Kick-off: sorting grapple with rotator, for excavators of 3 to 6 t

Landscapers and small demolition crews pick up stone, kerbs and rubble with a bucket and a helper. They want one attachment that grips, turns and sorts. We plan 200 a year at a middle price.

**Work**
- Opening between tooth tips: at least 1,000 mm. Both jaws must close evenly.
- Closing force: 17.5 kN where the tooth tips meet, at 250 bar. The driver will also push and pry on one tooth as hard as that.
- Payload: 1,750 kg cradled in the jaws; 3,500 kg hanging still.
- Rotation: endless both ways, 180 deg/s, 1,100 N m.
- Closing time: 1 s at full flow.
- The grip must hold if a hose fails.

**Size**
- Jaw width at most 450 mm, for trenches.
- Height with jaws shut at most 1,000 mm, rotator included. Small machines have little lift to spare.
- Mass at most 260 kg with rotator.

**Connections**
- Carrier's adapter: ten M16 screws on a 182 mm circle, at 30, 68, 90, 112 and 150 degrees to either side of the centreline, and a centring recess of 138 x 3 mm.
- Rotator to grapple: the trade's usual flange, six M16 on 173 mm with a 130 mm pilot, so that either half can be replaced.
- Two double-acting circuits at 250 bar: grip up to 60 l/min through G1/2, rotation 15 l/min through G3/8. No electrics.

**Conditions**
Mud, grit, rain and hard knocks. Teeth, hoses and the grip drive are changed on site with hand tools, with the jaws left on.

We weld and machine, with laser cutting, press brake, rolls, lathes, mills and grinders. Foundries, forges, heat treaters, gear cutters, moulders and hydraulic suppliers are all within reach.

The designer's answer:

**From the tooth tip back to the oil**

I start with the grip. Pivots 408 mm apart and tips 526 mm from them give 1,160 mm of opening. The tips meet after 68 degrees of swing, 485 mm below the pivots, so each jaw needs 17.5 x 0.485 = 8.5 kN m.

One cylinder lies between the jaws, above the pivots, and pushes both with its full force. On an arm of 64 mm, with 6% for friction, it must give 141 kN. At 250 bar that takes a bore of 85 mm (5,675 mm2 x 25 MPa = 142 kN).

A longer arm would allow a smaller bore, but there is no room for it. Cap, piston, gland and eyes use 156 mm of pin distance before any stroke. With the 64 mm arm the stroke is 131 mm, and the open pins stand exactly 156 + 131 = 287 mm apart. An 80 mm arm would need 320 mm and leave 257. Two cylinders anchored in the housing lose the same way: 2 x (156 + 66) = 444 mm in a space of 287.

The cylinder alone would let the freer jaw run ahead. Gear segments would need a radius of 204 mm each and would fill the housing. Instead, two parallel links join the right jaw's upper pin to lower pins on the left jaw. The jaws end their swing 0.2 degrees apart. A push on one tooth loads the links most near full opening, where the relief valve limits it: 182 kN x 20.8 / 30.3 / 2 = 62 kN each. The 20 x 45 bars carry that at 70 MPa.

**Jaws that rub on stone**

At 200 a year I cut plates by laser and weld them. Cast jaws would need two patterns, and plate gives me 450 HB wear steel where the stone rubs. Sides, inner plates and ribs are 10 mm, the rolled shell 6 and the lips 20.

Each jaw forks round the housing's ears, so its short 40 mm pivot pins are held at both ends. The cylinder's 142 kN and the tip's reaction add to 160 kN, or 80 kN a pin. That is 32 MPa in double shear and 40 MPa on a self-lubricating bush 50 long. Prying outward on a right tooth near full opening doubles it: the links' thrust, at most 2 x 62 kN, and the push itself add to the cylinder's 182, which makes up to 160 kN a pin, or 64 and 80 MPa. Bosses and plates are bored in line after welding, because weld heat moves them.

The ribs that hold the cylinder do not reach the pivot pins. A solid 60 mm cross bar carries their thrust out to the plates that do.

Three cast teeth alternate, two at the right jaw's corners and one in the middle of the left. The lips meet edge to edge and the teeth pass under the opposite lip. Each tooth is reversible and held by two M16 screws.

The housing is a box of wear steel sides and ends round a 20 mm top plate, with a bent belly plate below. Stop bars on the jaws meet its sides at full opening.

**Turning without an end stop**

For 1,100 N m I compare a ring gear with a direct vane motor. With 5:1 gearing the side motor would be only 55 cm3, but it must stand beside a bearing that is already 180 mm across. The teeth would run in grit, and a rotary union would still be needed.

The vane motor sits in line. Its two-lobed cam has radii of 59 and 70 mm and is 40 deep: 2 x pi x (7.0^2 - 5.9^2) x 4 = 357 cm3 a turn, which makes 1,420 N m at 250 bar before friction. Thirty turns a minute take 10.7 l/min. Eight vanes in opposite pairs keep the oil's side load off the rotor.

The cam is a separate ring of 100Cr6, hardened and ground. Four dowels at 68 mm radius hold it, with 1,420 / (4 x 0.068) = 5.2 kN on each if they share it evenly. The valve plate, distributor, head and bearing housing are ductile iron. The motor housing and shaft are 42CrMo4.

The shaft must not carry the grapple. It drives the base flange through a loose hexagon, while two 130 x 180 x 32 taper roller bearings carry the load. Worst is 17.5 kN on a tip with the jaws nearly open, when bearings, pivot and tip stand in line and the push is square to that line: 17.5 x 0.870 = 15.2 kN m. Their load centres are 72 mm apart, so each sees about 211 kN, plus its share of the push, against a static rating of 365. At the flange the lever is 831 mm, which puts 4 x 14.5 / (6 x 0.173) = 56 kN on the worst M16 bolt.

The load passes through the motor housing's floor, between spindle and cam pocket. I put a 3 mm radius in the pocket and a ground undercut at the spindle, since sharp corners there would start cracks.

**Getting oil to a cylinder that moves**

The shaft's top is the rotary union: two galleries between glide seals, two bores down, and a third to drain the space above. A block under the shaft turns the oil outward into two DN10 hoses. As the jaws close, the barrel rises 43 mm and shifts 66, so each hose hangs in that plane and rolls without twisting.

The holding valve sits on the barrel and joins it by steel pipe, so no hose lies between valve and piston. It relieves at 320 bar. There the 85/100 barrel sees 32 x (50^2 + 42.5^2) / (50^2 - 42.5^2) = 199 MPa, in S355.

Bearings, bushes, seals, valves, hoses and screws are bought. Turned pieces come from bar or tube. Only the bearing housing and the teeth are cast, because scallops and drafted ribs are slow to mill.

**Building it and mending it**

Weldments are bored, painted and bushed. The rotator is stacked on dowels and bolted to the housing. The jaws are hung and shut, with the links on the left jaw's pins, and the tested cylinder slides in through the housing's end window. Its pins go in sideways above the ears, and the one in the right jaw also takes the links. It comes out the same way with the jaws left on. If the jaws have to stay open at first assembly, barrel and rod go in separately, each with its jaw. Hoses and teeth go on last. Openings in the belly plate let a socket reach the flange bolts, though two of the six need the cylinder out.

**Check against the brief**

- Opening: met, 1,160 mm against 1,000.
- Even closing: met by the links, which keep the jaws within about 1 degree all the way, or 9 mm at the tips.
- Tip force: 17.5 kN where the tips meet, with nothing in hand, so to be tested. Fully open, the arm is only 21 mm and the tips press about 142 x 20.8 / 368 = 8 kN. I accept that for the short cylinder.
- Push on one tooth: the bearings keep a static factor of about 1.7; the motor housing's floor is to be fatigue tested. The tooth's own bending, 17.5 x 0.068 = 1.2 kN m at the lip's edge, is still to be worked out.
- Payload and hanging load: 3,500 kg is 8.6 kN a pivot pin, far below the grip's 80; to be proof loaded. A stone that is only pinched must be lighter: at a friction of 0.3 it slips at 2 x 0.3 x 17.5 = 10.5 kN, or about 1,070 kg, where the tips almost meet, and at 2 x 0.3 x 8 = 4.8 kN, or about 490 kg, with the jaws wide open. So I rate pinched loads at 200 kg, less than half of that; anything heavier has to be cradled. The manual has to say so, and so does a sticker for the driver's cab, which is not in the parts list yet. Before release, a slip test on wet stone must prove the rating.
- Rotation: endless, met. Torque needs 77% of the theoretical value, and speed leaves 4.3 l/min for leakage; both to be tested. Stalled at 250 bar, about 9 l/min leak, so full speed will not hold at full torque. There is no brake, so trapped oil holds the angle and may let it creep. I read speed and torque as two separate figures, as rotators are rated, which the buyer has yet to confirm: at full torque 15 - 9 = 6 l/min are left, which at 357 cm3 a turn makes about 17 turns a minute. Both at once would take 10.7 + 9, or about 20 l/min. The rotor's end play stays at 0.03 mm, because a tighter rotor may seize when hot; leakage and hot running are still to be tested.
- Closing time: 131 mm at 176 mm/s is 0.74 s. The 8 mm oilways run at 20 m/s at full flow, so their pressure loss is to be tested.
- Grip after hose failure: the valve's place keeps the oil in; how long it grips as it seeps and cools is to be tested.
- Width: met, 392 mm over the lips against 450.
- Height shut: met, about 900 mm against 1,000.
- Mass: the design figure is 215 kg and my piece-by-piece estimate nearer 235. Both are under 260; to be weighed.
- Connections, oil supply and no electrics: met, with ten M16 on 182 mm, six on 173 mm, and G1/2 and G3/8 ports.
- Mud, grit, rain and knocks: the housing shields the cylinder, a dirt seal the bearings and a wiper the rod; to be field tested.
- Site service: met for hoses and cylinder; the teeth need higher ribs first, since a worn screw head may not take its key. The two hidden flange bolts are not part of that list.
- Price: not costed; to be worked out for 200 a year before release.

Three weak spots remain. At full stroke the cylinder's guides stand only 40 mm apart, so their side load has to be worked out. The vane springs are slender, with 12.5 mm unguided when the vanes are out, and need an endurance run. The tooth screws' heads stand 2 mm above the ribs beside them and will wear first, so the ribs must rise from 25 mm to over 27.

design.py (build123d, millimetres) builds the pieces and their assembly, and ends with product, the parts list, where each made piece names the folder of its shop programs. Its other words: bodies: what moves as one, the first standing still; joins: how the copies of a body hold; joints: a tree, each at 0 in the pose drawn; stops: copies that meet at the end of a range; loops: pins that close a linkage; followers: pushed along until they touch; springs: their two ends; cables: drawn only; order: each copy with the way it comes from, and how far; show: about six seconds of the product at work; stands: false if it is held, hung or bolted down; mounted: what a wall, door or bench holds; part_of: the larger machine; digs: goes into the ground; carries: the load of its use; yearly: how many are made in a year; spec: the ratings, loads, sizes and flows of such a product; drives: what moves each axis; tools: tool points with their payload; tolerances: datums, sizes and fits that matter, by piece. Part 1 of 3:

FILE: design.py
"""Stone and sorting grapple for 3 to 6 t excavators: vane rotator, welded housing, two plate jaws, one cylinder, two links."""
from math import asin, atan2, cos, degrees, hypot, radians, sin, sqrt, tan

from build123d import *


# ---------------------------------------------------------------- layout
PIVOT_X = 204                        # jaw pivots, from the middle
HOUSING_H = 218                      # pivots to the rotator's seat
UPPER_R, UPPER_ANGLE = 64, 161       # cylinder pin of a jaw, from its pivot and from outward
LOWER_R, LOWER_ANGLE = 66, -42       # link pin of the left jaw, in line with the access hole
SWING, STROKE = (75.7, 75.5), 131.2  # right and left jaw, from open to lip on lip
PLATE = 10
PIN_BORE, PIN_D = 40, 39.95          # H7 / f7
BUSH_OD, BUSH_L, BUSH_OVER = 44, 50, 0.07   # wrapped self-lubricating bush 40 x 44 x 50
SIDE_PLAY = 1
WELD_GAP = 0.4                       # round bars in laser-cut holes
EDGE = 1                             # lead-in chamfers

# Across the jaw, from its middle plane: cylinder eye, rib, link eye, inner plate, housing boss, side plate.
RIB_Y = BUSH_L + SIDE_PLAY
FORK_GAP = BUSH_L + 2 * SIDE_PLAY
LINK_Y = RIB_Y + PLATE + FORK_GAP / 2
INNER_Y = RIB_Y + PLATE + FORK_GAP
BOSS_Y = INNER_Y + PLATE + FORK_GAP / 2
SIDE_Y = INNER_Y + PLATE + FORK_GAP
FACE_Y = SIDE_Y + PLATE

# ---------------------------------------------------------------- housing
HOUSING_Y = 142                      # half the width inside
TOP_L, TOP_T, TOP_PROUD = 276, 20, 10
PILOT_D, FLANGE_PCD, FLANGE_HOLE, FLANGE_BOLTS = 130, 173, 17.5, 6
SHOULDER_X, END_SLOPE = 140, 20
NIB_DROP = 98                        # the sloping edge ends above the stop seat
EAR_R, BOSS_D = 43, 60               # ear outline
BELLY_Z, BELLY_FLAT, BELLY_WING, BELLY_ANGLE, BELLY_W, BELLY_R = -64, 91, 108, 30, 320, 20
WRENCH_D, WRENCH_RUN = 36, 3         # ways for a socket to the flange bolts; they drain the housing
WRENCH_INSET = 10                    # four of them are slots, so that an extension passes between barrel and link
END_T, END_H, END_DROP = 6, 100, 12
WINDOW_TOP, WINDOW_NARROW, WINDOW_WIDE = 46, 108, 254

# ---------------------------------------------------------------- jaws (x outward and y up from the pivot, jaw open)
BACK_FALL, BACK_H, BACK_R = 7, 98, 140
LIP_LEAN, LIP_OUT = 3, 356
LIP_W, LIP_H, LIP_T, LIP_START = 392, 160, 20, 159
SHELL_T, SHELL_INSET, SHELL_STEP, SHELL_START = 6, 5, 1, 67
ROOT_R, LOBE_R, ACCESS_D = 42, 41, 55
THROAT = (120, -77, -37)
SERRATIONS, SERRATION_FIRST, SERRATION_STEP, SERRATION_FACE = 3, (216, 150), (27, 34.5), 29
TIP_LAND, TIP_END = 4, 305
LEVER_R, DRIFT_D, DRIFT_AT = 35, 20, (-8, 2)
RIB_WAIST, RIB_RUN, RIB_TOE = (116, -50, -30), 40, 12   # ribs under the shell
CROSS_AT, CROSS_D, CROSS_EDGE = (77, 45), 60, 2   # solid: it takes the cylinder's thrust from the ribs to the pivots
STOP_X, STOP_T, STOP_H = -14, 20, 45
BRACE_W, BRACE_T, BRACE_RISE = 35, 12, 3
HEAD_D, HEAD_T, HEAD_FLATS = 55, 8, 42
CHEEK_L, CHEEK_PLAY = 30, 0.5
NIPPLE_WELL_D, NIPPLE_WELL_H, GREASE_D = 22, 11, 4
COLLAR_D, COLLAR_L, COLLAR_PLAY, SPRING_PIN_D, SPRING_PIN_L = 56, 14, 0.5, 8, 55
TOOTH_L, TOOTH_W, TOOTH_T, TOOTH_FLOOR, TOOTH_FLAT, TOOTH_NOSE_R, TOOTH_CORNER_R = 296, 66, 25, 11, 100, 48, 5
TOOTH_MIDDLE, TOOTH_END = (TOOTH_T, 56, TOOTH_FLOOR, 34), (9, 64, 8, 49)   # height and width of the ribs, then of the floor between them
CHANNEL_DRAFT, CHANNEL_R = 15, 2
TOOTH_Y, TOOTH_PITCH, TOOTH_SCREW = 152, 50, 16
TOOTH_RELIEF, DRILL_POINT = 5, 118   # the lip's thread starts this far under the tooth, so that a screw stretches over its own diameter

# ---------------------------------------------------------------- links and cylinder (z along the barrel from its pin)
EYE_D = 65
LINK_T, LINK_W = 20, 45
GUARD_D, GUARD_BORE, GUARD_TOP, GUARD_LEAN = 30, 20, 45, 14
NIPPLE_D, NIPPLE_PITCH, NIPPLE_SEAT, NIPPLE_SEAT_D = 8, 1, 31.5, 12
BORE, BARREL_D, ROD_D = 85, 100, 40  # 142 kN at 250 bar: 17.5 kN at the tooth tips, after friction
CAP_START, CAP_END, CAP_SPIGOT, CAP_EDGE = 9, 47, 2, 3
CAP_RECESS_D, CAP_FLOOR = 76, 39
SEAM_ROOT_D, SEAM_ROOT_W, SEAM_FLANK = 87, 2, 1                            # groove of the girth weld; the spigot backs its root
BASE_PORT, ROD_PORT, CAP_PASSAGE_R = 26, 207, 33
BARREL_END = 236
GLAND_THREAD, GLAND_PITCH, BARREL_THREAD_L, BARREL_RELIEF_D, BARREL_RELIEF_L = 90, 1.5, 12, 90.5, 3
BARREL_LEAD_IN, BARREL_MOUTH_D = 2.5, 87                                   # cone for the seals; it ends behind the gland's back-up ring
ROD_BEVEL = 6                                                              # welded full, under a fillet of the same leg
PISTON_START, PISTON_L, PISTON_D = 40, 34, 84.5
PISTON_NOSE_D, PISTON_NOSE_L, PISTON_CUP_D, PISTON_CUP_L = 66, 10, 72, 6   # it nests in the cap and over the gland
PISTON_THREAD, PISTON_PITCH, PISTON_THREAD_L, ROD_RELIEF_D, ROD_RELIEF_L = 33, 2, 20, 30, 3
PISTON_SOCKET_D, PISTON_RING = 40.05, (23, 2.8, 43)                        # the rod's seat and its O-ring groove
PISTON_GROOVES = [(12, 6, 82), (20, 4.2, 74), (26, 6, 82)]                 # start, width, root: guide, seal, guide
PISTON_LOCK_D, PISTON_LOCK_L = 5, 16                                       # set screw in the nose
GLAND_L, GLAND_FLANGE, GLAND_BORE, GLAND_FIT = 39, 4, 40.4, 84.9
GLAND_NOSE_D, GLAND_NOSE_L, GLAND_THREAD_START, GLAND_RELIEF_D, GLAND_RELIEF_L = 68, 10, 21, 87.5, 2.5
GLAND_RING, BACK_UP_T = (11.5, 5.4, 80.4), 1.4                             # static groove for an O-ring 80 x 3 and, on its air side, a back-up ring
GLAND_GROOVES = [(2, 6.3, 48), (11, 6.3, 48), (20, 10, 43), (32, 5, 48)]   # two rod seals, guide, wiper
SPANNER_D, SPANNER_DEPTH, SPANNER_PCD, SPANNER_PCD_GLAND = 6, 6, 52, 68
PORT_BOSS_D, PORT_BOSS_TOP, TEST_PLUG_D, TEST_PLUG_PITCH, TEST_PLUG_L = 28, 73, 10, 1, 8
PIPE_D, PIPE_WALL, PIPE_H, PIPE_SOCKET, PIPE_PLAY = 12, 1.5, 62, 4, 0.2    # the port boss's weld runs on under the pipe
PAD_L, PAD_W, PAD_TOP = 70, 50, 72
VALVE_H, VALVE_LEVEL, VALVE_PORT_X, VALVE_SCREWS, VALVE_SCREW_L, VALVE_SINK = 30, 13, 16, (56, 34), 30, 8
FLAT_SEAT = (15, 1.5)                                                      # recess for an O-ring 11 x 2
G38, G38_PITCH, G12, G12_PITCH = 16.66, 1.337, 20.96, 1.814                # ISO 228 threads
STUD_L, PORT_DEPTHS = 12, {G38: (14, 17), G12: (17, 20)}                   # ISO 1179: a G3/8 stud; full thread and drilled hole of a port
BLOCK_L, BLOCK_W, BLOCK_H, BLOCK_LEVEL = 50, 100, 32, 19                   # hose block under the shaft, as wide as the valve
BLOCK_SCREW_X, BLOCK_SCREW_L, BLOCK_SINK, BLOCK_TAP_L, WEEP_D = 15, 35, 9, 15, 6   # M8
ADAPTER_L, ELBOW_DROP, ELBOW_REACH, FITTING_AF, SWIVEL_L = 21, 39, 52, 22, 10
HOSE_D, HOSE_ANGLES = 18, (190, 260)                                       # SAE 100R19 DN10, 280 bar, bends to R65; its ends point this way
HOSE_LOOP = [(-148, -146, 264), (-61, -241, 4)]                            # x, z from the rotator's seat, and heading

# ---------------------------------------------------------------- rotator (z from its seat on the housing)
CLOCK = 17                           # its ports stand at this angle to the housing
BASE_D, BASE_T, BASE_SPIGOT, BASE_RIM = 256, 20, 19, 3
BASE_RIM_D, BASE_DISH_D, BASE_DISH_Z, BASE_WELL_D, BASE_WELL_Z = 200, 192, 16, 152, 4
HEX_AF, HEX_PLAY, HEX_STUB_D = 46, 0.3, 53   # drive of the base flange; it floats, so the grapple's weight stays off the shaft
LOBES, LOBE_PCD, LOBE_TOP_D, RING_TOP, LOBE_TAP_L = 8, 228, 248, 84, 24
SCALLOP_R, SCALLOP_ROOT, SCALLOP_LEAN, SCALLOP_ARC, SCALLOP_BLEND_R, SCALLOP_BLEND_ARC = 70, 107, 20, 26, 22, 38
BEARING_ID, BEARING_OD, BEARING_T, CUP_W = 130, 180, 32, 25                # 32926, static rating 365 kN
CONE_SEAT_D, CUP_SEAT_D = BEARING_ID + 0.025, BEARING_OD - 0.045           # m5 and N7
LOWER_BEARING_Z, UPPER_BEARING_Z, CUP_SHOULDER_D = 17, 53, 170
DIRT_SEAL_D, DIRT_SEAL_ID, DIRT_SEAL_SEAT = 207, 201, 4
NUT_D, NUT_T, NUT_BORE, NUT_L = 150, 12, 80, 35                            # flanged ring nut, screwed into the spindle
NUT_THREAD, NUT_PITCH, NUT_RELIEF_D, NUT_RELIEF_L = 100, 2, 97, 3
NUT_PCD, NUT_LOCK_D, NUT_LOCK_L, NUT_LOCK_ANGLES = 115, 6, 12, (0, 180)    # set screws against the spindle's end
SPINDLE_THREAD_L, SPINDLE_RELIEF_D, SPINDLE_RELIEF_L, SPINDLE_HOLLOW_TOP = 23, 100.5, 4, 58
MOTOR_D, MOTOR_FOOT, MOTOR_TOP = 208, 85, 142
UNDERCUT_R, UNDERCUT_DEPTH, UNDERCUT_FLOOR, UNDERCUT_RAMP = 2.5, 0.4, 3.5, 15   # DIN 509 E at the spindle's shoulder
CAM_MAJOR, CAM_MINOR, CAM_DEPTH = 70, 59, 40                               # 357 cm3 a turn: 1420 N m at 250 bar, 1200 after friction
CAM_SEAT_D, CAM_SEAT_R, CAM_PLAY, WEAR_T = 154, 3, 0.04, 2                 # pocket for the cam ring and the wear plate under it
CAM_DOWEL_R, CAM_DOWEL_ANGLES, CAM_DOWEL_L, CAM_DOWEL_DEPTH, CAM_DOWEL_PLAY = 68, (80, 100, 260, 280), 20, 8, 0.2
CAM_DOWEL_D, CAM_DOWEL_SEAT_D = 10.01, 9.98                                # dowels of 10 m6, pressed into their seats
END_PLAY, ROTOR_PLAY = 0.03, 0.4     # pocket, cam ring, rotor and vanes are ground as a set; the vanes seal on the lands, the rotor clears them
PLATE_D, VALVE_PLATE_TOP, DISTRIBUTOR_TOP, WAIST_D, WAIST = 210, 151, 160, 200, (156, 163)
HEAD_OD, HEAD_STEP, HEAD_TOP, HEAD_EDGE, RECESS_D, RECESS_H = 212, 170, 214, 2, 138, 3
STACK_PCD = 182
MOUNT_ANGLES, MOUNT_TAP_L = [side * a for side in (1, -1) for a in (30, 68, 90, 112, 150)], 20
CLAMP_ANGLES, CLAMP_SEAT, CLAMP_SINK_D, CLAMP_TAP_L = [18 + 36 * k for k in range(10)], 109, 19, 17   # M12
M12_SCREW_L = 65                     # one length for stack and base flange
TOP_SCREW_ANGLES, TOP_SCREW_SEAT, TOP_SCREW_TAP_L, TOP_SCREW_L = (0, 180), 198, 17, 70
DOWEL_ANGLES, DOWEL_D, DOWEL_L, DOWEL_Z = (36, 144, -36, -144), 10, 40, 131
DOWEL_SLIP_D = 10.05                 # the dowels sit tight in the motor housing, and both plates and the head slip over them
TURN_PORT_ANGLES, TURN_PORT_Z, TURN_PORT_FACE = (-72, -108), 121, (24, 102.5)               # spot face: diameter, radius
GRIP_PORT_ANGLES, GRIP_PORT_Z, GRIP_PORT_FACE = (-53, -127), 194, (28, 104)
PLUG_L, PLUG_SLOT = 10, (5, 3)
GREASE_PORT_Z, GREASE_PORT_R, GREASE_PORT_D, GREASE_PLUG_DEPTHS = 97, 84, 5, (14, 17)
OIL_D, FEED_R, INNER_WAY_R, WAY_DEPTH = 8, 69, 42, 6
KIDNEY_R, KIDNEY_ARC, KIDNEY_H, KIDNEY_FEED_R = 61, 17, 5, 54                               # its arc to either side of a ramp's middle
HEEL_R, HEEL_ARC, HEEL_W, HEEL_RING_D, HEEL_RING_H = 39.5, 12.5, 5, 62, 1.5                 # ports to the rooms under the vanes
CHECK_ANGLES, CHECK_D, CHECK_L = (0, 180), 5.5, 7.3                        # two check valves feed the heel ring from the higher port
FACE_RING_D, RING_CORD, RING_GROOVE_W, FACE_GROOVE_H = 158, 3, 4, 2.3
JOURNAL_BORE, JOURNAL_D, RUN_PLAY, SHAFT_FOOT, SHAFT_TOP, UNION_TOP = 55, 54.95, 0.1, -22, 206, 207   # both journals alike: the oil gives no end thrust
SHAFT_BUSH_OD, SHAFT_BUSH_L, SEAL_LEAD_IN, SEAL_RAMP = 60, 30, 3, 20
GALLERY_Z, GALLERY_W, GALLERY_D, GALLERY_OD, GALLERY_EASE = (192, 173.5), 7, 46, 59, 1.5    # close, open
SEAL_GROOVE_D, SEAL_GROOVE_W = 66, 4.2                                     # ISO 7425-2 grooves for rotary seals
SPINDLE_SEAL_Z, DISTRIBUTOR_SEAL_Z, UNION_SEAL_Z = 64, 155.5, (164.5, 183.5, 200.5)
SHAFT_BORE_D, SHAFT_BORE_Y, SHAFT_PLUG_L, SHAFT_PLUG_PITCH, DRAIN_D = 10.5, 14, 10, 1.5, 10
VANES, VANE_SLOT, VANE_T, VANE_H, VANE_TIP_R, SLOT_ROOT = 8, 8, 7.96, 20, 6, 37.5
SPRING_D, SPRING_WIRE, SPRING_FREE, SPRING_COILS, SPRING_PITCH = 4.5, 0.5, 38, 26, 12
POCKET_D, POCKET_L, POCKET_R, SPRING_SEAT = 5, 8, 0.5, 10                                   # bores in vane and rotor guide all but 12.5 of a spring

TAP_DRILL = {5: 4.2, 6: 5, 8: 7, 10: 8.5, 12: 10.2, 16: 14, G38: 15.25, G12: 19}
CLEARANCE = {6: 6.6, 8: 9, 10: 11, 12: 13.5, 16: 17.5}
COUNTERBORE = {6: 11, 8: 15, 10: 17, 12: 20}
SOCKET_HEAD = {6: (10, 5), 8: (13, 6), 10: (16, 8), 12: (18, 10), 16: (24, 14)}   # ISO 4762: head, key
ON_FLOOR = (Align.CENTER, Align.CENTER, Align.MIN)
HANGING = (Align.CENTER, Align.CENTER, Align.MAX)


# ================================================================ geometry
def polar(r, angle, centre=(0, 0)):
    return centre[0] + r * cos(radians(angle)), centre[1] + r * sin(radians(angle))


def on_back(along, out=BACK_H):
    """A point of the jaw, measured along and square to its falling back."""
    return polar(along, -BACK_FALL, polar(out, 90 - BACK_FALL))


def on_lip(out, down):
    """A point of the jaw, measured square to and along its lip."""
    return polar(down, LIP_LEAN - 90, polar(out, LIP_LEAN))


def belt(*circles):
    """The outline that runs anticlockwise round circles (x, y, r): r < 0 is a hollow, and no r a sharp corner."""
    circles = [(*c, 0)[:3] for c in circles]
    runs = []
    for (x0, y0, r0), (x1, y1, r1) in zip(circles, circles[1:] + circles[:1]):
        normal = degrees(atan2(y1 - y0, x1 - x0) - asin((r1 - r0) / hypot(x1 - x0, y1 - y0))) - 90
        runs.append((polar(r0, normal, (x0, y0)), polar(r1, normal, (x1, y1)), normal))
    with BuildSketch() as sketch:
        with BuildLine():
            for (start, end, normal), (leave, _, _), (_, _, r) in zip(runs, runs[1:] + runs[:1], circles[1:] + circles[:1]):
                Line(start, end)
                if r:
                    TangentArc(end, leave, tangent=polar(1, normal + 90))
        make_face()
    return sketch.sketch


def half_section(points):
    """The (radius, z) outline of a turned piece."""
    with BuildSketch(Plane.XZ) as sketch:
        with BuildLine():
            Polyline(*points, close=True)
        make_face()
    return sketch.sketch


def outside(d, z0, z1, c0=EDGE, c1=EDGE):
    """A turned diameter from z0 up to z1, with its chamfers."""
    r = d / 2
    return ([(r - c0, z0)] if c0 else []) + [(r, z0 + c0), (r, z1 - c1)] + ([(r - c1, z1)] if c1 else [])


def inside(d, z0, z1, c0=EDGE, c1=EDGE):
    """A bore from z0 up to z1, with its chamfers."""
    r = d / 2
    return ([(r + c0, z0)] if c0 else []) + [(r, z0 + c0), (r, z1 - c1)] + ([(r + c1, z1)] if c1 else [])


def turned(outer, inner=None):
    """The section between an outer and an inner profile, both listed upward."""
    return half_section(outer + (inner or [(0, outer[0][1]), (0, outer[-1][1])])[::-1])


def band(d0, d1, z, width):
    """The section of a groove or a plain ring."""
    return turned(outside(max(d0, d1), z, z + width, 0, 0), inside(min(d0, d1), z, z + width, 0, 0))


def bored(*steps):
    """The section of a stepped hole down from z = 0: (diameter, depth) of each step, widest first."""
    points, top = [], 0
    for d, depth in steps:
        points += [(d / 2, -top), (d / 2, -depth)]
        top = depth
    return half_section([(0, 0), *points, (0, -top)])


def hole(*steps):
    with BuildPart() as tool:
        revolve(bored(*steps), Axis.Z)
    return tool.part


def tapped(d, thread, drilled):
    return hole((d, thread), (TAP_DRILL[d], drilled))


def facing(origin, z_dir, x_dir=None):
    return Plane(origin, x_dir=x_dir, z_dir=z_dir).location


def on_circle(pcd, angles, z, up=1):
    return [facing((*polar(pcd / 2, a), z), (0, 0, up)) for a in angles]


def radial(r, angle, z):
    return facing((*polar(r, angle), z), (*polar(1, angle), 0), (0, 0, 1))


UPPER_PIN, LOWER_PIN = polar(UPPER_R, UPPER_ANGLE), polar(LOWER_R, LOWER_ANGLE)
PIVOT_Z = -on_lip(LIP_OUT, LIP_START + (LIP_H + TOOTH_L) / 2)[1]   # the open teeth touch the ground
SEAT_Z = PIVOT_Z + HOUSING_H
SIDE_OUT = LIP_OUT - SHELL_STEP - SHELL_T
BACK_TURN = 90 - BACK_FALL - LIP_LEAN
BACK_RUN = (SIDE_OUT - BACK_R - (BACK_H - BACK_R) * cos(radians(BACK_TURN))) / sin(radians(BACK_TURN))
BACK_CENTRE = on_back(BACK_RUN, BACK_H - BACK_R)
SHELL_DROP = LIP_START - BACK_CENTRE[0] * sin(radians(LIP_LEAN)) + BACK_CENTRE[1] * cos(radians(LIP_LEAN))
SHELL_W = 2 * (FACE_Y - SHELL_INSET)
STOP_TOP = (BACK_H - STOP_X * sin(radians(BACK_FALL))) / cos(radians(BACK_FALL))
STOP_FOOT, STOP_FACE = STOP_TOP - STOP_H, STOP_X - STOP_T
STOP_L = FACE_Y - INNER_Y
BELLY_BEND = (BELLY_FLAT - (BELLY_R + PLATE) * tan(radians(BELLY_ANGLE / 2)), -BELLY_R - PLATE)
SPAN = 2 * (PIVOT_X + UPPER_PIN[0])
LINK_RUN, LINK_RISE = 2 * PIVOT_X + UPPER_PIN[0] + LOWER_PIN[0], UPPER_PIN[1] - LOWER_PIN[1]
LINK_L, LINK_SLOPE = hypot(LINK_RUN, LINK_RISE), degrees(atan2(LINK_RISE, LINK_RUN))
PAD_AT = (BASE_PORT + ROD_PORT) / 2
PIPE_L = PAD_AT - BASE_PORT - PAD_L / 2 - PORT_BOSS_D / 2 + 2 * PIPE_SOCKET
GLAND_START = BARREL_END + GLAND_FLANGE - GLAND_L
CAM_FLOOR = MOTOR_TOP - CAM_DEPTH
CAM_SEAT_Z = CAM_FLOOR - WEAR_T
VANE_PITCH = 360 / VANES   # each dwell, ramp and land of the cam is one pitch long
CAM_BLEND = (CAM_MINOR - CAM_MAJOR * cos(radians(VANE_PITCH))) / (1 - cos(radians(VANE_PITCH)))
RAMP_ANGLES, DWELL_ANGLES = ([VANE_PITCH * k for k in range(first, VANES, 2)] for first in (1, 0))
VANE_Z, VANE_W = CAM_FLOOR + CAM_DEPTH / 2, CAM_DEPTH - END_PLAY
VANE_ANGLES = [VANE_PITCH * (k + 0.5) for k in range(VANES)]
SPRING_ROWS = (-SPRING_PITCH, 0, SPRING_PITCH)
FLANGE_ANGLES = [360 / FLANGE_BOLTS * k for k in range(FLANGE_BOLTS)]
WRENCH_SLOTS = [(x, y - y / abs(y) * WRENCH_INSET / 2) for x, y in (polar(FLANGE_PCD / 2, a) for a in FLANGE_ANGLES if a % 180)]
LOBE_ANGLES = [360 / LOBES * k for k in range(LOBES)]


def vane_heel(angle):
    """Radius of a vane's inner edge. Each stands at one end of a ramp: out on a dwell, or in on a land."""
    return (CAM_MAJOR if cos(radians(2 * angle)) > 0 else CAM_MINOR) - VANE_H


def spring_length(angle):
    return vane_heel(angle) + POCKET_L - SLOT_ROOT + SPRING_SEAT


# ================================================================ housing
def housing_side_outline():
    top = HOUSING_H - TOP_PROUD
    seat = PIVOT_X + STOP_FACE
    wing = polar(BELLY_WING, -BELLY_ANGLE, (BELLY_FLAT, BELLY_Z))
    right = [(BELLY_BEND[0], BELLY_Z + BELLY_BEND[1], -BELLY_R - PLATE), wing, (PIVOT_X, 0, EAR_R),
             (seat + PLATE, EAR_R + PLATE / 2, -PLATE), (seat, STOP_TOP + EDGE),
             (SHOULDER_X + NIB_DROP * tan(radians(END_SLOPE)), top - NIB_DROP), (SHOULDER_X, top)]
    return belt(*right, *[(-c[0], *c[1:]) for c in right[::-1]])


def make_housing_side():
    with BuildPart() as plate:
        extrude(housing_side_outline(), PLATE)
        with Locations((-PIVOT_X, 0), (PIVOT_X, 0)):
            Hole((BOSS_D + WELD_GAP) / 2)
    return plate.part


def make_top_plate():
    with BuildPart() as plate:
        Box(TOP_L, 2 * HOUSING_Y, TOP_T, align=ON_FLOOR)
        revolve(turned(inside(PILOT_D, 0, TOP_T, 0, EDGE)), Axis.Z, mode=Mode.SUBTRACT)
        with PolarLocations(FLANGE_PCD / 2, FLANGE_BOLTS):
            Hole(FLANGE_HOLE / 2)
    return plate.part


def make_end_plate():
    right = [(WINDOW_NARROW / 2, -WINDOW_TOP), (WINDOW_WIDE / 2, -END_H), (HOUSING_Y, -END_H), (HOUSING_Y, 0)]
    with BuildPart() as plate:
        extrude(belt(*right, *[(-x, y) for x, y in right[::-1]]), END_T)
    return plate.part


def make_belly_plate():
    """Its upper face lies in z = 0, and both wings are bent down."""
    tip = polar(BELLY_WING, -BELLY_ANGLE, (BELLY_FLAT, 0))
    right = [(*BELLY_BEND, -BELLY_R), polar(PLATE, -90 - BELLY_ANGLE, tip), tip, (*BELLY_BEND, BELLY_R + PLATE)]
    on_flat, on_wing = polar(WRENCH_RUN, 180, BELLY_BEND), polar(WRENCH_RUN, -BELLY_ANGLE, BELLY_BEND)
    through = 2 * (BELLY_R + PLATE)
    with BuildPart() as slot:   # the two ways that fall on the bends run right through them
        extrude(Plane.XZ * belt(on_flat, BELLY_BEND, on_wing, polar(through, 90 - BELLY_ANGLE, on_wing), polar(through, 90, on_flat)), WRENCH_D / 2, both=True)
        with Locations(Location((on_flat[0], 0, on_flat[1])), Location((on_wing[0], 0, on_wing[1]), (0, BELLY_ANGLE, 0))):
            Cylinder(WRENCH_D / 2, through, align=ON_FLOOR)
    with BuildPart() as plate:
        extrude(Plane.XZ * belt(*right, *[(-c[0], *c[1:]) for c in right[::-1]]), BELLY_W / 2, both=True)
        with BuildSketch(), Locations(*WRENCH_SLOTS):
            SlotCenterToCenter(WRENCH_INSET, WRENCH_D, rotation=90)
        extrude(amount=-PLATE, mode=Mode.SUBTRACT)
        with PolarLocations(0, 2):
            add(slot.part, mode=Mode.SUBTRACT)
    return plate.part


def make_pivot_boss():
    with BuildPart() as boss:
        revolve(turned(outside(BOSS_D, -BUSH_L / 2, BUSH_L / 2), inside(BUSH_OD, -BUSH_L / 2, BUSH_L / 2)), Axis.Z)
    return boss.part


# ================================================================ jaws
STOP_NOTCH = [(STOP_X, STOP_TOP), (STOP_X, STOP_FOOT), (STOP_FACE, STOP_FOOT)]
RIB_END = [polar(BACK_R - RIB_TOE, 90 - BACK_FALL - RIB_RUN, BACK_CENTRE), polar(BACK_R, 90 - BACK_FALL - RIB_RUN, BACK_CENTRE)]


def under_shell(*root):
    """The outline of a plate that lies under the shell and tapers out along its curve; root runs anticlockwise."""
    with BuildSketch() as sketch:
        add(belt(*root, *RIB_END, on_back(BACK_RUN)))
        with BuildLine():
            RadiusArc(on_back(BACK_RUN), RIB_END[1], BACK_R)
            Line(RIB_END[1], on_back(BACK_RUN))
        make_face()
    return sketch.sketch


def pin_bore():
    """Line-bored after welding, with a lead-in at both faces."""
    with BuildPart() as tool:
        revolve(turned(inside(PIN_BORE, 0, PLATE, EDGE / 2, EDGE / 2)), Axis.Z)
    return tool.part


def make_jaw_side():
    out, down = SERRATION_FIRST
    serrations = [on_lip(out, down)]
    for k in range(1, SERRATIONS + 1):
        root = out + k * SERRATION_STEP[0], down + k * SERRATION_STEP[1] - SERRATION_FACE
        serrations += [on_lip(*root), on_lip(root[0], root[1] + SERRATION_FACE)]
    seat = LIP_OUT - LIP_T
    tip = [on_lip(seat - TIP_LAND, TIP_END), on_lip(seat, TIP_END), on_lip(seat, LIP_START), on_lip(SIDE_OUT, LIP_START)]
    with BuildPart() as plate:
        extrude(belt(*STOP_NOTCH, (0, 0, ROOT_R), (*LOWER_PIN, LOBE_R), THROAT, *serrations, *tip, (*BACK_CENTRE, BACK_R)), PLATE)
        add(pin_bore(), mode=Mode.SUBTRACT)
        with Locations(LOWER_PIN):
            Hole(ACCESS_D / 2)
        with Locations(CROSS_AT):
            Hole((CROSS_D + WELD_GAP) / 2)
    return plate.part


def make_upper_cheek():
    """Inner plate of the right jaw: it carries the cylinder pin with both links."""
    with BuildPart() as plate:
        extrude(under_shell(*STOP_NOTCH[:2], (*UPPER_PIN, STOP_FOOT - UPPER_PIN[1]), (0, 0, ROOT_R)), PLATE)
        with Locations((0, 0), UPPER_PIN):
            add(pin_bore(), mode=Mode.SUBTRACT)
        with Locations(CROSS_AT):
            Hole((CROSS_D + WELD_GAP) / 2)
    return plate.part


def make_lower_cheek():
    """Inner plate of the left jaw: it carries a link pin."""
    with BuildPart() as plate:
        extrude(under_shell(*STOP_NOTCH, (0, 0, ROOT_R), (*LOWER_PIN, LEVER_R), RIB_WAIST), PLATE)
        with Locations((0, 0), LOWER_PIN):
            add(pin_bore(), mode=Mode.SUBTRACT)
        with Locations(CROSS_AT):
            Hole((CROSS_D + WELD_GAP) / 2)
    return plate.part


def make_lever_rib():
    with BuildPart() as plate:
        extrude(under_shell(on_back(SHELL_START), (*UPPER_PIN, LEVER_R), (*LOWER_PIN, LEVER_R), RIB_WAIST), PLATE)
        with Locations(UPPER_PIN, LOWER_PIN):
            add(pin_bore(), mode=Mode.SUBTRACT)
        with Locations(DRIFT_AT):   # a drift reaches the pivot pins through it
            Hole(DRIFT_D / 2)
        with Locations(CROSS_AT):
            Hole((CROSS_D + WELD_GAP) / 2)
    return plate.part


def make_shell():
    """Its flat back lies on z = 0 from x = 0; it is rolled down toward the lip."""
    centre = (BACK_RUN - SHELL_START, -BACK_R)
    end = [polar(SHELL_DROP, -BACK_TURN, polar(r, 90 - BACK_TURN, centre)) for r in (BACK_R, BACK_R + SHELL_T)]
    with BuildPart() as shell:
        extrude(Plane.XZ * belt((0, SHELL_T), (0, 0), (*centre, -BACK_R), *end, (*centre, BACK_R + SHELL_T)), SHELL_W / 2, both=True)
    return shell.part


def tooth_holes(teeth):
    return [(x, y) for y in teeth for x in (-TOOTH_PITCH / 2, TOOTH_PITCH / 2)]


def lip(teeth):
    with BuildPart() as plate:
        Box(LIP_H, LIP_W, LIP_T, align=ON_FLOOR)
        with Locations(*[(*at, LIP_T) for at in tooth_holes(teeth)]):
            Hole(TOOTH_SCREW / 2)   # M16
            Hole(CLEARANCE[TOOTH_SCREW] / 2, TOOTH_RELIEF)
            with Locations((0, 0, -TOOTH_RELIEF)):
                CounterSinkHole(TOOTH_SCREW / 2, CLEARANCE[TOOTH_SCREW] / 2, LIP_T, DRILL_POINT)
    return plate.part


def make_twin_lip():
    return lip((-TOOTH_Y, TOOTH_Y))


def make_single_lip():
    return lip((0,))


CROSS_END = FACE_Y + HEAD_T


def make_cross_bar():
    with BuildPart() as bar:
        revolve(turned(outside(CROSS_D, -CROSS_END, CROSS_END, CROSS_EDGE, CROSS_EDGE)), Axis.Z)
    return bar.part


def make_stop_bar():
    with BuildPart() as bar:
        Box(STOP_T, STOP_H, STOP_L, align=Align.MIN)
    return bar.part


def make_stop_brace():
    with BuildPart() as bar:
        Box(BRACE_W, BRACE_T, FORK_GAP, align=Align.MIN)
    return bar.part


def make_keeper_cheek():
    with BuildPart() as bar:
        Box(HEAD_T, CHEEK_L, HEAD_T, align=ON_FLOOR)
    return bar.part


def make_collar():
    with BuildPart() as collar:
        revolve(turned(outside(COLLAR_D, 0, COLLAR_L), inside(PIN_BORE, 0, COLLAR_L, EDGE / 2, EDGE / 2)), Axis.Z)
        with Locations(radial(0, 0, COLLAR_L / 2)):
            Hole(SPRING_PIN_D / 2)
    return collar.part


def make_tooth():
    """Reversible: both ends taper alike, and two drafted ribs shield the screw heads."""
    rows = [(-TOOTH_L / 2, *TOOTH_END), (-TOOTH_FLAT / 2, *TOOTH_MIDDLE), (TOOTH_FLAT / 2, *TOOTH_MIDDLE), (TOOTH_L / 2, *TOOTH_END)]
    flare = TOOTH_T * tan(radians(CHANNEL_DRAFT))
    bodies, channels = [], []
    for x, top, ribs, floor, width in rows:
        bodies.append(Plane.YZ.offset(x) * belt((-TOOTH_W / 2, 0), (TOOTH_W / 2, 0), (ribs / 2, top), (-ribs / 2, top)))
        corners = [(side * (width / 2 - CHANNEL_R), floor + CHANNEL_R, CHANNEL_R) for side in (-1, 1)]
        channels.append(Plane.YZ.offset(x) * belt(*corners, (width / 2 + flare, floor + TOOTH_T), (-width / 2 - flare, floor + TOOTH_T)))
    with BuildPart() as tooth:
        loft(bodies, ruled=True)
        loft(channels, ruled=True, mode=Mode.SUBTRACT)
        with BuildSketch() as plan:
            SlotOverall(TOOTH_L, 2 * TOOTH_NOSE_R)
            Rectangle(TOOTH_L, TOOTH_W, mode=Mode.INTERSECT)
            fillet(plan.vertices().filter_by(lambda v: abs(v.Y) > TOOTH_W / 4), TOOTH_CORNER_R)
        extrude(amount=TOOTH_T, mode=Mode.INTERSECT)
        with Locations(*tooth_holes((0,))):
            Hole(CLEARANCE[TOOTH_SCREW] / 2)
    return tooth.part


# ================================================================ pins (z from the end with the cross hole)
PIN_CROSS = COLLAR_L / 2 + EDGE
PIVOT_SHANK, PIVOT_CROSS = FACE_Y - INNER_Y + COLLAR_PLAY + COLLAR_L, COLLAR_L / 2   # it ends flush with its collar, where the link bar passes
PIVOT_GREASE = PIVOT_SHANK - (FACE_Y - BOSS_Y)
BASE_PIN_L = 2 * (INNER_Y + PLATE + EDGE) + COLLAR_L
ROD_PIN_L = 2 * (RIB_Y + PLATE + EDGE) + COLLAR_L
LINK_PIN_L = 2 * (PLATE + EDGE) + FORK_GAP + COLLAR_L
PIVOT_PIN_TOP = PIVOT_SHANK + HEAD_T
PIVOT_PIN_PROFILE = outside(PIN_D, 0, PIVOT_SHANK, EDGE, 0) + outside(HEAD_D, PIVOT_SHANK, PIVOT_PIN_TOP, 0, EDGE / 2)
NIPPLE_TAP_L = 8


def make_pivot_pin():
    with BuildPart() as pin:
        revolve(turned(PIVOT_PIN_PROFILE), Axis.Z)
        with Locations((0, 0, PIVOT_PIN_TOP)):
            Box(HEAD_FLATS, HEAD_D, 2 * PIVOT_PIN_TOP, mode=Mode.INTERSECT)
            add(hole((NIPPLE_WELL_D, NIPPLE_WELL_H), (NIPPLE_D, NIPPLE_WELL_H + NIPPLE_TAP_L),
                     (TAP_DRILL[NIPPLE_D], PIVOT_PIN_TOP - PIVOT_GREASE + GREASE_D)), mode=Mode.SUBTRACT)
        with Locations(radial(0, 90, PIVOT_GREASE)):
            Hole(GREASE_D / 2)
        with Locations(radial(0, 90, PIVOT_CROSS)):
            Hole(SPRING_PIN_D / 2)
    return pin.part


def plain_pin(length):
    with BuildPart() as pin:
        revolve(turned(outside(PIN_D, 0, length)), Axis.Z)
        with Locations(radial(0, 0, PIN_CROSS)):
            Hole(SPRING_PIN_D / 2)
    return pin.part


def make_base_pin():
    return plain_pin(BASE_PIN_L)


def make_rod_pin():
    return plain_pin(ROD_PIN_L)


def make_link_pin():
    return plain_pin(LINK_PIN_L)


# ================================================================ links
LINK_EYE_SEATS, CYLINDER_EYE_SEATS = (0,), (-BUSH_L / 2, BUSH_L / 2)
GUARD_FOOT = sqrt((EYE_D / 2) ** 2 - (GUARD_D / 2) ** 2)


def eye(seats):
    """A tube with a bush, and a grease nipple toward +x, at each of the seats."""
    half = len(seats) * BUSH_L / 2
    with BuildPart() as tube:
        revolve(turned(outside(EYE_D, -half, half), inside(BUSH_OD, -half, half)), Axis.Z)
        with Locations(*[radial(EYE_D / 2, 0, z) for z in seats]):
            add(hole((NIPPLE_SEAT_D, EYE_D / 2 - NIPPLE_SEAT), (NIPPLE_D, EYE_D / 2)), mode=Mode.SUBTRACT)
    return tube.part


def make_link_eye():
    return eye(LINK_EYE_SEATS)


def make_cylinder_eye():
    return eye(CYLINDER_EYE_SEATS)


def make_link_bar():
    with BuildPart() as bar:
        with BuildSketch():
            Rectangle(LINK_L, LINK_W)
            with GridLocations(LINK_L, 0, 2, 1):
                Circle(EYE_D / 2, mode=Mode.SUBTRACT)
        extrude(amount=LINK_T / 2, both=True)
    return bar.part


def make_nipple_guard():
    """z from the axis of the eye that it sits on."""
    with BuildPart() as guard:
        revolve(turned(outside(GUARD_D, GUARD_FOOT, GUARD_TOP, 0), inside(GUARD_BORE, GUARD_FOOT, GUARD_TOP, 0)), Axis.Z)
        Cylinder(EYE_D / 2, 2 * GUARD_D, rotation=(0, 90, 0), mode=Mode.SUBTRACT)
    return guard.part


# ================================================================ cylinder (x is up)
BARREL_THREAD_START = BARREL_END - BARREL_THREAD_L
BARREL_RELIEF_START = BARREL_THREAD_START - BARREL_RELIEF_L
BARREL_PROFILE = outside(BARREL_D, CAP_END, BARREL_END, (BARREL_D - SEAM_ROOT_D) / 2, 0)
CAP_PROFILE = (outside(BARREL_D, CAP_START, CAP_END - SEAM_ROOT_W - SEAM_FLANK, CAP_EDGE, 0) + outside(SEAM_ROOT_D, CAP_END - SEAM_ROOT_W, CAP_END, 0, 0)
               + outside(GLAND_FIT, CAP_END, CAP_END + CAP_SPIGOT, 0, EDGE / 2))
CAP_RECESS = inside(CAP_RECESS_D, CAP_FLOOR, CAP_END + CAP_SPIGOT, 0, EDGE / 2)
CAP_PORT_L, CAP_PASSAGE_L = (BARREL_D + OIL_D) / 2 - CAP_PASSAGE_R + EDGE, CAP_FLOOR - BASE_PORT
ROD_END = SPAN - sqrt((EYE_D / 2) ** 2 - (ROD_D / 2 - ROD_BEVEL) ** 2)
ROD_ROOT = SPAN - EYE_D / 2
ROD_SHOULDER = PISTON_START + PISTON_THREAD_L
ROD_TIP, ROD_RELIEF = PISTON_START + EDGE, ROD_SHOULDER - ROD_RELIEF_L
PISTON_PROFILE = outside(PISTON_NOSE_D, 0, PISTON_NOSE_L, EDGE / 2, 0) + outside(PISTON_D, PISTON_NOSE_L, PISTON_L, EDGE / 2, EDGE / 2)
PISTON_SOCKET = inside(PISTON_SOCKET_D, PISTON_THREAD_L, PISTON_L - PISTON_CUP_L, 0, EDGE / 2) + inside(PISTON_CUP_D, PISTON_L - PISTON_CUP_L, PISTON_L, 0, EDGE / 2)
PISTON_LOCK = radial(PISTON_NOSE_D / 2, 90, PISTON_NOSE_L / 2)
PISTON_LOCK_WALL = (PISTON_NOSE_D - PISTON_THREAD) / 2
GLAND_RELIEF_START = GLAND_L - GLAND_FLANGE - GLAND_RELIEF_L
BACK_UP_START = GLAND_RING[0] + GLAND_RING[1] - BACK_UP_T
GLAND_PROFILE = (outside(GLAND_NOSE_D, 0, GLAND_NOSE_L, EDGE / 2, 0) + outside(GLAND_FIT, GLAND_NOSE_L, GLAND_THREAD_START, EDGE / 2, 0)
                 + outside(GLAND_THREAD, GLAND_THREAD_START, GLAND_L - GLAND_FLANGE, EDGE, 0) + outside(BARREL_D, GLAND_L - GLAND_FLANGE, GLAND_L, 0))
PORT_BOSS_FOOT = sqrt((BARREL_D / 2) ** 2 - (PORT_BOSS_D / 2) ** 2)
PAD_FOOT = sqrt((BARREL_D / 2) ** 2 - (PAD_W / 2) ** 2)
PIPE_BORE, PORT_BOSS_BORE = PIPE_D - 2 * PIPE_WALL, TEST_PLUG_D - TEST_PLUG_PITCH
PAD_TAP_L, PAD_DRILL_L = 10, 13


def make_barrel():
    bore = (inside(BORE, CAP_END, BARREL_RELIEF_START - BARREL_LEAD_IN, 0, 0) + [(BARREL_MOUTH_D / 2, BARREL_RELIEF_START)]
            + inside(BARREL_RELIEF_D, BARREL_RELIEF_START, BARREL_THREAD_START, 0, 0) + inside(GLAND_THREAD, BARREL_THREAD_START, BARREL_END, 0, EDGE / 2))
    with BuildPart() as barrel:
        revolve(turned(BARREL_PROFILE, bore), Axis.Z)
        with Locations(radial(BARREL_D / 2, 0, ROD_PORT)):
            Hole(OIL_D / 2, BARREL_D / 4)
    return barrel.part


def make_barrel_cap():
    with BuildPart() as cap:
        revolve(turned(CAP_PROFILE), Axis.Z)
        revolve(turned(CAP_RECESS), Axis.Z, mode=Mode.SUBTRACT)
        Cylinder(EYE_D / 2, 2 * BARREL_D, rotation=(90, 0, 0), mode=Mode.SUBTRACT)
        with Locations(radial(BARREL_D / 2, 0, BASE_PORT)):
            Hole(OIL_D / 2, CAP_PORT_L)
        with Locations((CAP_PASSAGE_R, 0, CAP_FLOOR)):
            Hole(OIL_D / 2, CAP_PASSAGE_L)
    return cap.part


def rod_profile(stock=0):
    return (outside(PISTON_THREAD, ROD_TIP, ROD_SHOULDER, 1.5 * EDGE, 0) + outside(ROD_D + 2 * stock, ROD_SHOULDER, ROD_ROOT, EDGE / 2 + stock, ROD_BEVEL + stock)
            + [(ROD_D / 2 - ROD_BEVEL, ROD_END)])


def make_rod():
    with BuildPart() as rod:
        revolve(turned(rod_profile()), Axis.Z)
        revolve(band(ROD_RELIEF_D, PISTON_THREAD, ROD_RELIEF, ROD_RELIEF_L), Axis.Z, mode=Mode.SUBTRACT)
        with Locations((0, 0, SPAN)):
            Cylinder(EYE_D / 2, 2 * ROD_D, rotation=(90, 0, 0), mode=Mode.SUBTRACT)
    return rod.part


def make_piston():
    with BuildPart() as piston:
        revolve(turned(PISTON_PROFILE, inside(PISTON_THREAD, 0, PISTON_THREAD_L, 0, 0) + PISTON_SOCKET), Axis.Z)
        revolve(band(PISTON_SOCKET_D, PISTON_RING[2], *PISTON_RING[:2]), Axis.Z, mode=Mode.SUBTRACT)
        for start, width, root in PISTON_GROOVES:
            revolve(band(root, PISTON_D, start, width), Axis.Z, mode=Mode.SUBTRACT)
        with GridLocations(SPANNER_PCD, 0, 2, 1):
            Hole(SPANNER_D / 2, SPANNER_DEPTH)
        with Locations(PISTON_LOCK):
            Hole(PISTON_LOCK_D / 2, PISTON_LOCK_WALL + EDGE)
    return piston.part


def make_gland():
    with BuildPart() as gland:
        revolve(turned(GLAND_PROFILE, inside(GLAND_BORE, 0, GLAND_L, EDGE / 2, EDGE / 2)), Axis.Z)
        revolve(band(GLAND_RELIEF_D, GLAND_THREAD, GLAND_RELIEF_START, GLAND_RELIEF_L), Axis.Z, mode=Mode.SUBTRACT)
        revolve(band(GLAND_RING[2], GLAND_FIT, *GLAND_RING[:2]), Axis.Z, mode=Mode.SUBTRACT)
        for start, width, root in GLAND_GROOVES:
            revolve(band(GLAND_BORE, root, start, width), Axis.Z, mode=Mode.SUBTRACT)
        with Locations(*on_circle(SPANNER_PCD_GLAND, (0, 180), GLAND_L)):
            Hole(SPANNER_D / 2, SPANNER_DEPTH)
    return gland.part

def make_port_boss():
    """z from the barrel's axis; the pipe enters from +x, and a test plug shuts the top."""
    with BuildPart() as boss:
        revolve(turned(outside(PORT_BOSS_D, PORT_BOSS_FOOT, PORT_BOSS_TOP, 0)), Axis.Z)
        Cylinder(BARREL_D / 2, 2 * PORT_BOSS_D, rotation=(0, 90, 0), mode=Mode.SUBTRACT)
        with Locations((0, 0, PORT_BOSS_TOP)):
            add(hole((TEST_PLUG_D, TEST_PLUG_L + 2 * TEST_PLUG_PITCH), (PORT_BOSS_BORE, PORT_BOSS_TOP)), mode=Mode.SUBTRACT)
        with Locations(radial(PORT_BOSS_D / 2, 0, PIPE_H)):
            add(hole((PIPE_D + PIPE_PLAY, PIPE_SOCKET), (PIPE_BORE, PORT_BOSS_D / 2)), mode=Mode.SUBTRACT)
    return boss.part


def make_valve_pad():
    with BuildPart() as pad:
        with Locations((0, 0, PAD_FOOT)):
            Box(PAD_L, PAD_W, PAD_TOP - PAD_FOOT, align=ON_FLOOR)
        Cylinder(BARREL_D / 2, 2 * PAD_L, rotation=(0, 90, 0), mode=Mode.SUBTRACT)
        with Locations(*[radial(PAD_L / 2, a, PIPE_H) for a in (0, 180)]):
            add(hole((PIPE_D + PIPE_PLAY, PIPE_SOCKET), (PIPE_BORE, PAD_L / 2 - VALVE_PORT_X + PIPE_BORE / 2)), mode=Mode.SUBTRACT)
        with Locations((0, 0, PAD_TOP)):
            with GridLocations(2 * VALVE_PORT_X, 0, 2, 1):
                Hole(OIL_D / 2, PAD_TOP - PIPE_H)
            with GridLocations(*VALVE_SCREWS, 2, 2):
                add(tapped(6, PAD_TAP_L, PAD_DRILL_L), mode=Mode.SUBTRACT)
    return pad.part


def make_oil_pipe():
    with BuildPart() as pipe:
        revolve(band(PIPE_BORE, PIPE_D, 0, PIPE_L), Axis.Z)
    return pipe.part


# ================================================================ rotator
BASE_PROFILE = (outside(PILOT_D - RUN_PLAY, -BASE_SPIGOT, 0, EDGE, 0) + outside(BASE_D, 0, BASE_T, EDGE / 2, EDGE / 2)
                + outside(BASE_RIM_D - RUN_PLAY, BASE_T, BASE_T + BASE_RIM, 0, EDGE / 2))
BASE_WELL = inside(BASE_WELL_D, BASE_WELL_Z, BASE_DISH_Z, 0, 0) + inside(BASE_DISH_D, BASE_DISH_Z, BASE_T + BASE_RIM, 0, 0)
BASE_SCREW_SEAT = 13
DIRT_SEAL_Z, RIM_SEAT_Z = RING_TOP - DIRT_SEAL_SEAT, BASE_T + BASE_RIM + EDGE / 2
NUT_Z, CUP_SHOULDER_Z = LOWER_BEARING_Z - NUT_T, LOWER_BEARING_Z + BEARING_T
NUT_SPANNER_HOLES = on_circle(NUT_PCD, [a + 90 for a in NUT_LOCK_ANGLES], 0, -1)
NUT_PROFILE = outside(NUT_D, 0, NUT_T, EDGE / 2, EDGE / 2) + outside(NUT_THREAD, NUT_T, NUT_L, 0, 1.5 * EDGE)
SPINDLE_END, SHAFT_BUSH_Z = LOWER_BEARING_Z + EDGE, CAM_SEAT_Z - SHAFT_BUSH_L
SPINDLE_RELIEF_Z, SPINDLE_CORE = SPINDLE_END + SPINDLE_THREAD_L, NUT_THREAD - NUT_PITCH
CAM_SEAT = inside(CAM_SEAT_D, CAM_SEAT_Z, MOTOR_TOP - FACE_GROOVE_H, 0, EDGE / 2) + inside(FACE_RING_D + RING_GROOVE_W, MOTOR_TOP - FACE_GROOVE_H, MOTOR_TOP, 0, 0)
MOTOR_BORE = (inside(SPINDLE_CORE, SPINDLE_END, SPINDLE_HOLLOW_TOP, 1.5 * EDGE, 0) + inside(JOURNAL_BORE + RUN_PLAY, SPINDLE_HOLLOW_TOP, SHAFT_BUSH_Z, EDGE, EDGE / 2)
              + inside(SHAFT_BUSH_OD, SHAFT_BUSH_Z, CAM_SEAT_Z, 0, EDGE) + CAM_SEAT)
UNDERCUT_D = CONE_SEAT_D - 2 * UNDERCUT_DEPTH
UNDERCUT_FILLET, CAM_SEAT_FILLET = (UNDERCUT_D / 2, MOTOR_FOOT, UNDERCUT_R), (CAM_SEAT_D / 2, CAM_SEAT_Z, CAM_SEAT_R)   # r and z of the corner, and its radius
DISTRIBUTOR_PROFILE = outside(PLATE_D, VALVE_PLATE_TOP, WAIST[0]) + outside(WAIST_D, WAIST[0], DISTRIBUTOR_TOP, 0, 0)
HEAD_PROFILE = outside(WAIST_D, DISTRIBUTOR_TOP, WAIST[1], 0, 0) + outside(PLATE_D, WAIST[1], HEAD_STEP, EDGE, 0) + outside(HEAD_OD, HEAD_STEP, HEAD_TOP, 0, HEAD_EDGE)
ROTOR_D, ROTOR_FOOT, ROTOR_TOP = 2 * CAM_MINOR - ROTOR_PLAY, VANE_Z - VANE_W / 2, VANE_Z + VANE_W / 2
HEX_TOP, SHAFT_PLUG_TAP_L = BASE_WELL_Z + EDGE, SHAFT_PLUG_L + 2 * SHAFT_PLUG_PITCH
SHAFT_BORES, BLOCK_SCREWS = [(0, -SHAFT_BORE_Y), (0, SHAFT_BORE_Y)], [(-BLOCK_SCREW_X, 0), (BLOCK_SCREW_X, 0)]
DOWEL_FOOT_DEPTH, DOWEL_HEAD_DEPTH = MOTOR_TOP - DOWEL_Z, DOWEL_Z + DOWEL_L - DISTRIBUTOR_TOP + 2 * EDGE
CAM_DOWEL_HOLE = CAM_DOWEL_L - CAM_DOWEL_DEPTH - WEAR_T + EDGE
GRIP_BORES = [((GALLERY_OD / 2, z), (GRIP_PORT_FACE[1] - PORT_DEPTHS[G12][1], GALLERY_Z[0])) for z in GALLERY_Z]   # (r, z) at gallery and port
FEED_DEPTH, RISER_DEPTH, TAP_RUN_OUT = CAM_SEAT_D / 2 - FEED_R, MOTOR_TOP - TURN_PORT_Z + OIL_D / 2 + EDGE, 3


def seal_groove(z):
    """Start, width and root of the groove for a rotary seal."""
    return z - SEAL_GROOVE_W / 2, SEAL_GROOVE_W, SEAL_GROOVE_D


def cut_seal_groove(z):
    start, width, root = seal_groove(z)
    return band(JOURNAL_BORE, root, start, width)


def gallery_ease(z, over=0):
    """The shallow ramps that lead a seal over a gallery of the shaft, run out that far over the journal."""
    slope = tan(radians(SEAL_RAMP))
    half, floor = GALLERY_W / 2 + GALLERY_EASE + over / slope, JOURNAL_D / 2 - GALLERY_EASE * slope
    return [(JOURNAL_D / 2 + over, z - half), (floor, z - GALLERY_W / 2), (floor, z + GALLERY_W / 2), (JOURNAL_D / 2 + over, z + half)]


def ring_bore(stock=0):
    seat = CUP_SEAT_D - 2 * stock
    return (inside(BASE_RIM_D, BASE_T, RIM_SEAT_Z, EDGE / 2, 0) + inside(seat, RIM_SEAT_Z, CUP_SHOULDER_Z, EDGE / 2 + stock, 0)
            + inside(CUP_SHOULDER_D, CUP_SHOULDER_Z, UPPER_BEARING_Z, 0, 0)
            + inside(seat, UPPER_BEARING_Z, DIRT_SEAL_Z, 0, EDGE + stock) + inside(DIRT_SEAL_D, DIRT_SEAL_Z, RING_TOP, 0, 0))


def motor_profile(stock=0):
    """The spindle's bearing seat, with that stock, its undercut and the body."""
    floor, ramp = MOTOR_FOOT - UNDERCUT_FLOOR, (UNDERCUT_DEPTH + stock) / tan(radians(UNDERCUT_RAMP))
    return (outside(CONE_SEAT_D + 2 * stock, SPINDLE_END, floor - ramp, EDGE + stock, 0) + outside(UNDERCUT_D, floor, MOTOR_FOOT, 0, 0)
            + outside(MOTOR_D, MOTOR_FOOT, MOTOR_TOP, EDGE / 2, EDGE / 2))


def shaft_profile(stock=0):
    """With that stock on the rotor and both journals. A shallow cone leads each journal into its seals."""
    foot, top, r, lead_in = ROTOR_FOOT - stock, ROTOR_TOP + stock, JOURNAL_D / 2 + stock, SEAL_LEAD_IN * (1 + stock)
    return (outside(HEX_STUB_D, SHAFT_FOOT, HEX_TOP, EDGE, 0) + [(r, HEX_TOP + lead_in), (r, foot)] + outside(ROTOR_D + 2 * stock, foot, top, 0, 0)
            + [(r, top), (r, SHAFT_TOP - lead_in), (HEX_STUB_D / 2, SHAFT_TOP)])


def scallop_section():
    """A hollow with its root at the origin, and a blend into the lobe on either side."""
    with BuildSketch() as sketch:
        with BuildLine():
            hollow = CenterArc((SCALLOP_R, 0), SCALLOP_R, 180 - SCALLOP_ARC, 2 * SCALLOP_ARC)
            ends = JernArc(hollow @ 1, hollow % 1, SCALLOP_BLEND_R, -SCALLOP_BLEND_ARC) @ 1, JernArc(hollow @ 0, -(hollow % 0), SCALLOP_BLEND_R, SCALLOP_BLEND_ARC) @ 1
            Polyline(ends[0], (SCALLOP_R, ends[0].Y), (SCALLOP_R, ends[1].Y), ends[1])
        make_face()
    return sketch.sketch


def ring_casting(stock=0):
    """The scalloped ring before it is bored and drilled, with that stock on both faces."""
    taper, scallop = stock * (BASE_D - LOBE_TOP_D) / 2 / (RING_TOP - BASE_T), Location((SCALLOP_ROOT, 0, RING_TOP), (0, -SCALLOP_LEAN, 0)) * scallop_section()
    with BuildPart() as ring:
        revolve(turned([(BASE_D / 2 + taper, BASE_T - stock), (LOBE_TOP_D / 2 - taper, RING_TOP + stock)]), Axis.Z)
        extrude([Rot(Z=a + 180 / LOBES) * scallop.face() for a in LOBE_ANGLES], RING_TOP, both=True, mode=Mode.SUBTRACT)
    return ring.part


def make_bearing_housing():
    with BuildPart() as ring:
        add(ring_casting())
        revolve(turned(ring_bore()), Axis.Z, mode=Mode.SUBTRACT)
        with Locations(*on_circle(LOBE_PCD, LOBE_ANGLES, BASE_T, -1)):
            add(hole((CLEARANCE[12], RING_TOP - BASE_T - LOBE_TAP_L), (12, RING_TOP)), mode=Mode.SUBTRACT)
    return ring.part


def make_base_flange():
    with BuildPart() as flange:
        revolve(turned(BASE_PROFILE), Axis.Z)
        revolve(turned(BASE_WELL), Axis.Z, mode=Mode.SUBTRACT)
        with BuildSketch():
            RegularPolygon(HEX_AF / 2, 6, major_radius=False)
        extrude(amount=BASE_T, both=True, mode=Mode.SUBTRACT)
        with PolarLocations(FLANGE_PCD / 2, FLANGE_BOLTS):
            Hole(16 / 2)   # M16 on the usual 173 circle
        with Locations(*on_circle(LOBE_PCD, [CLOCK + a for a in LOBE_ANGLES], 0, -1)):
            CounterBoreHole(CLEARANCE[12] / 2, COUNTERBORE[12] / 2, BASE_SCREW_SEAT)
    return flange.part


def cam_outline():
    """Two dwells on the major radius and two lands on the minor; each ramp is an arc and its tangent."""
    dwell, land = VANE_PITCH / 2, 90 - VANE_PITCH / 2
    blend = polar(CAM_MAJOR - CAM_BLEND, dwell)
    with BuildSketch() as sketch:
        with BuildLine():
            for middle in DWELL_ANGLES:
                CenterArc((0, 0), CAM_MINOR if middle % 180 else CAM_MAJOR, middle - dwell, VANE_PITCH)
            for sx, sy in ((1, 1), (-1, 1), (-1, -1), (1, -1)):
                points = polar(CAM_MAJOR, dwell), polar(CAM_BLEND, VANE_PITCH, blend), polar(CAM_BLEND, land, blend), polar(CAM_MINOR, land)
                points = [(sx * x, sy * y) for x, y in points]
                ThreePointArc(*points[:3])
                Line(*points[2:])
        make_face()
    return sketch.sketch


def make_cam_ring():
    with BuildPart() as ring:
        revolve(turned(outside(CAM_SEAT_D - CAM_PLAY, CAM_FLOOR, MOTOR_TOP, EDGE, 0)), Axis.Z)
        extrude(cam_outline(), MOTOR_TOP, dir=(0, 0, 1), mode=Mode.SUBTRACT)
        with Locations(*on_circle(2 * CAM_DOWEL_R, CAM_DOWEL_ANGLES, CAM_FLOOR, -1)):
            Hole((DOWEL_D + CAM_DOWEL_PLAY) / 2, CAM_DOWEL_HOLE)
        with Locations(*[radial(CAM_SEAT_D / 2, a, TURN_PORT_Z) for a in TURN_PORT_ANGLES]):
            Hole(OIL_D / 2, FEED_DEPTH)
        with Locations(*on_circle(2 * FEED_R, TURN_PORT_ANGLES, MOTOR_TOP)):
            Hole(OIL_D / 2, RISER_DEPTH)
    return ring.part
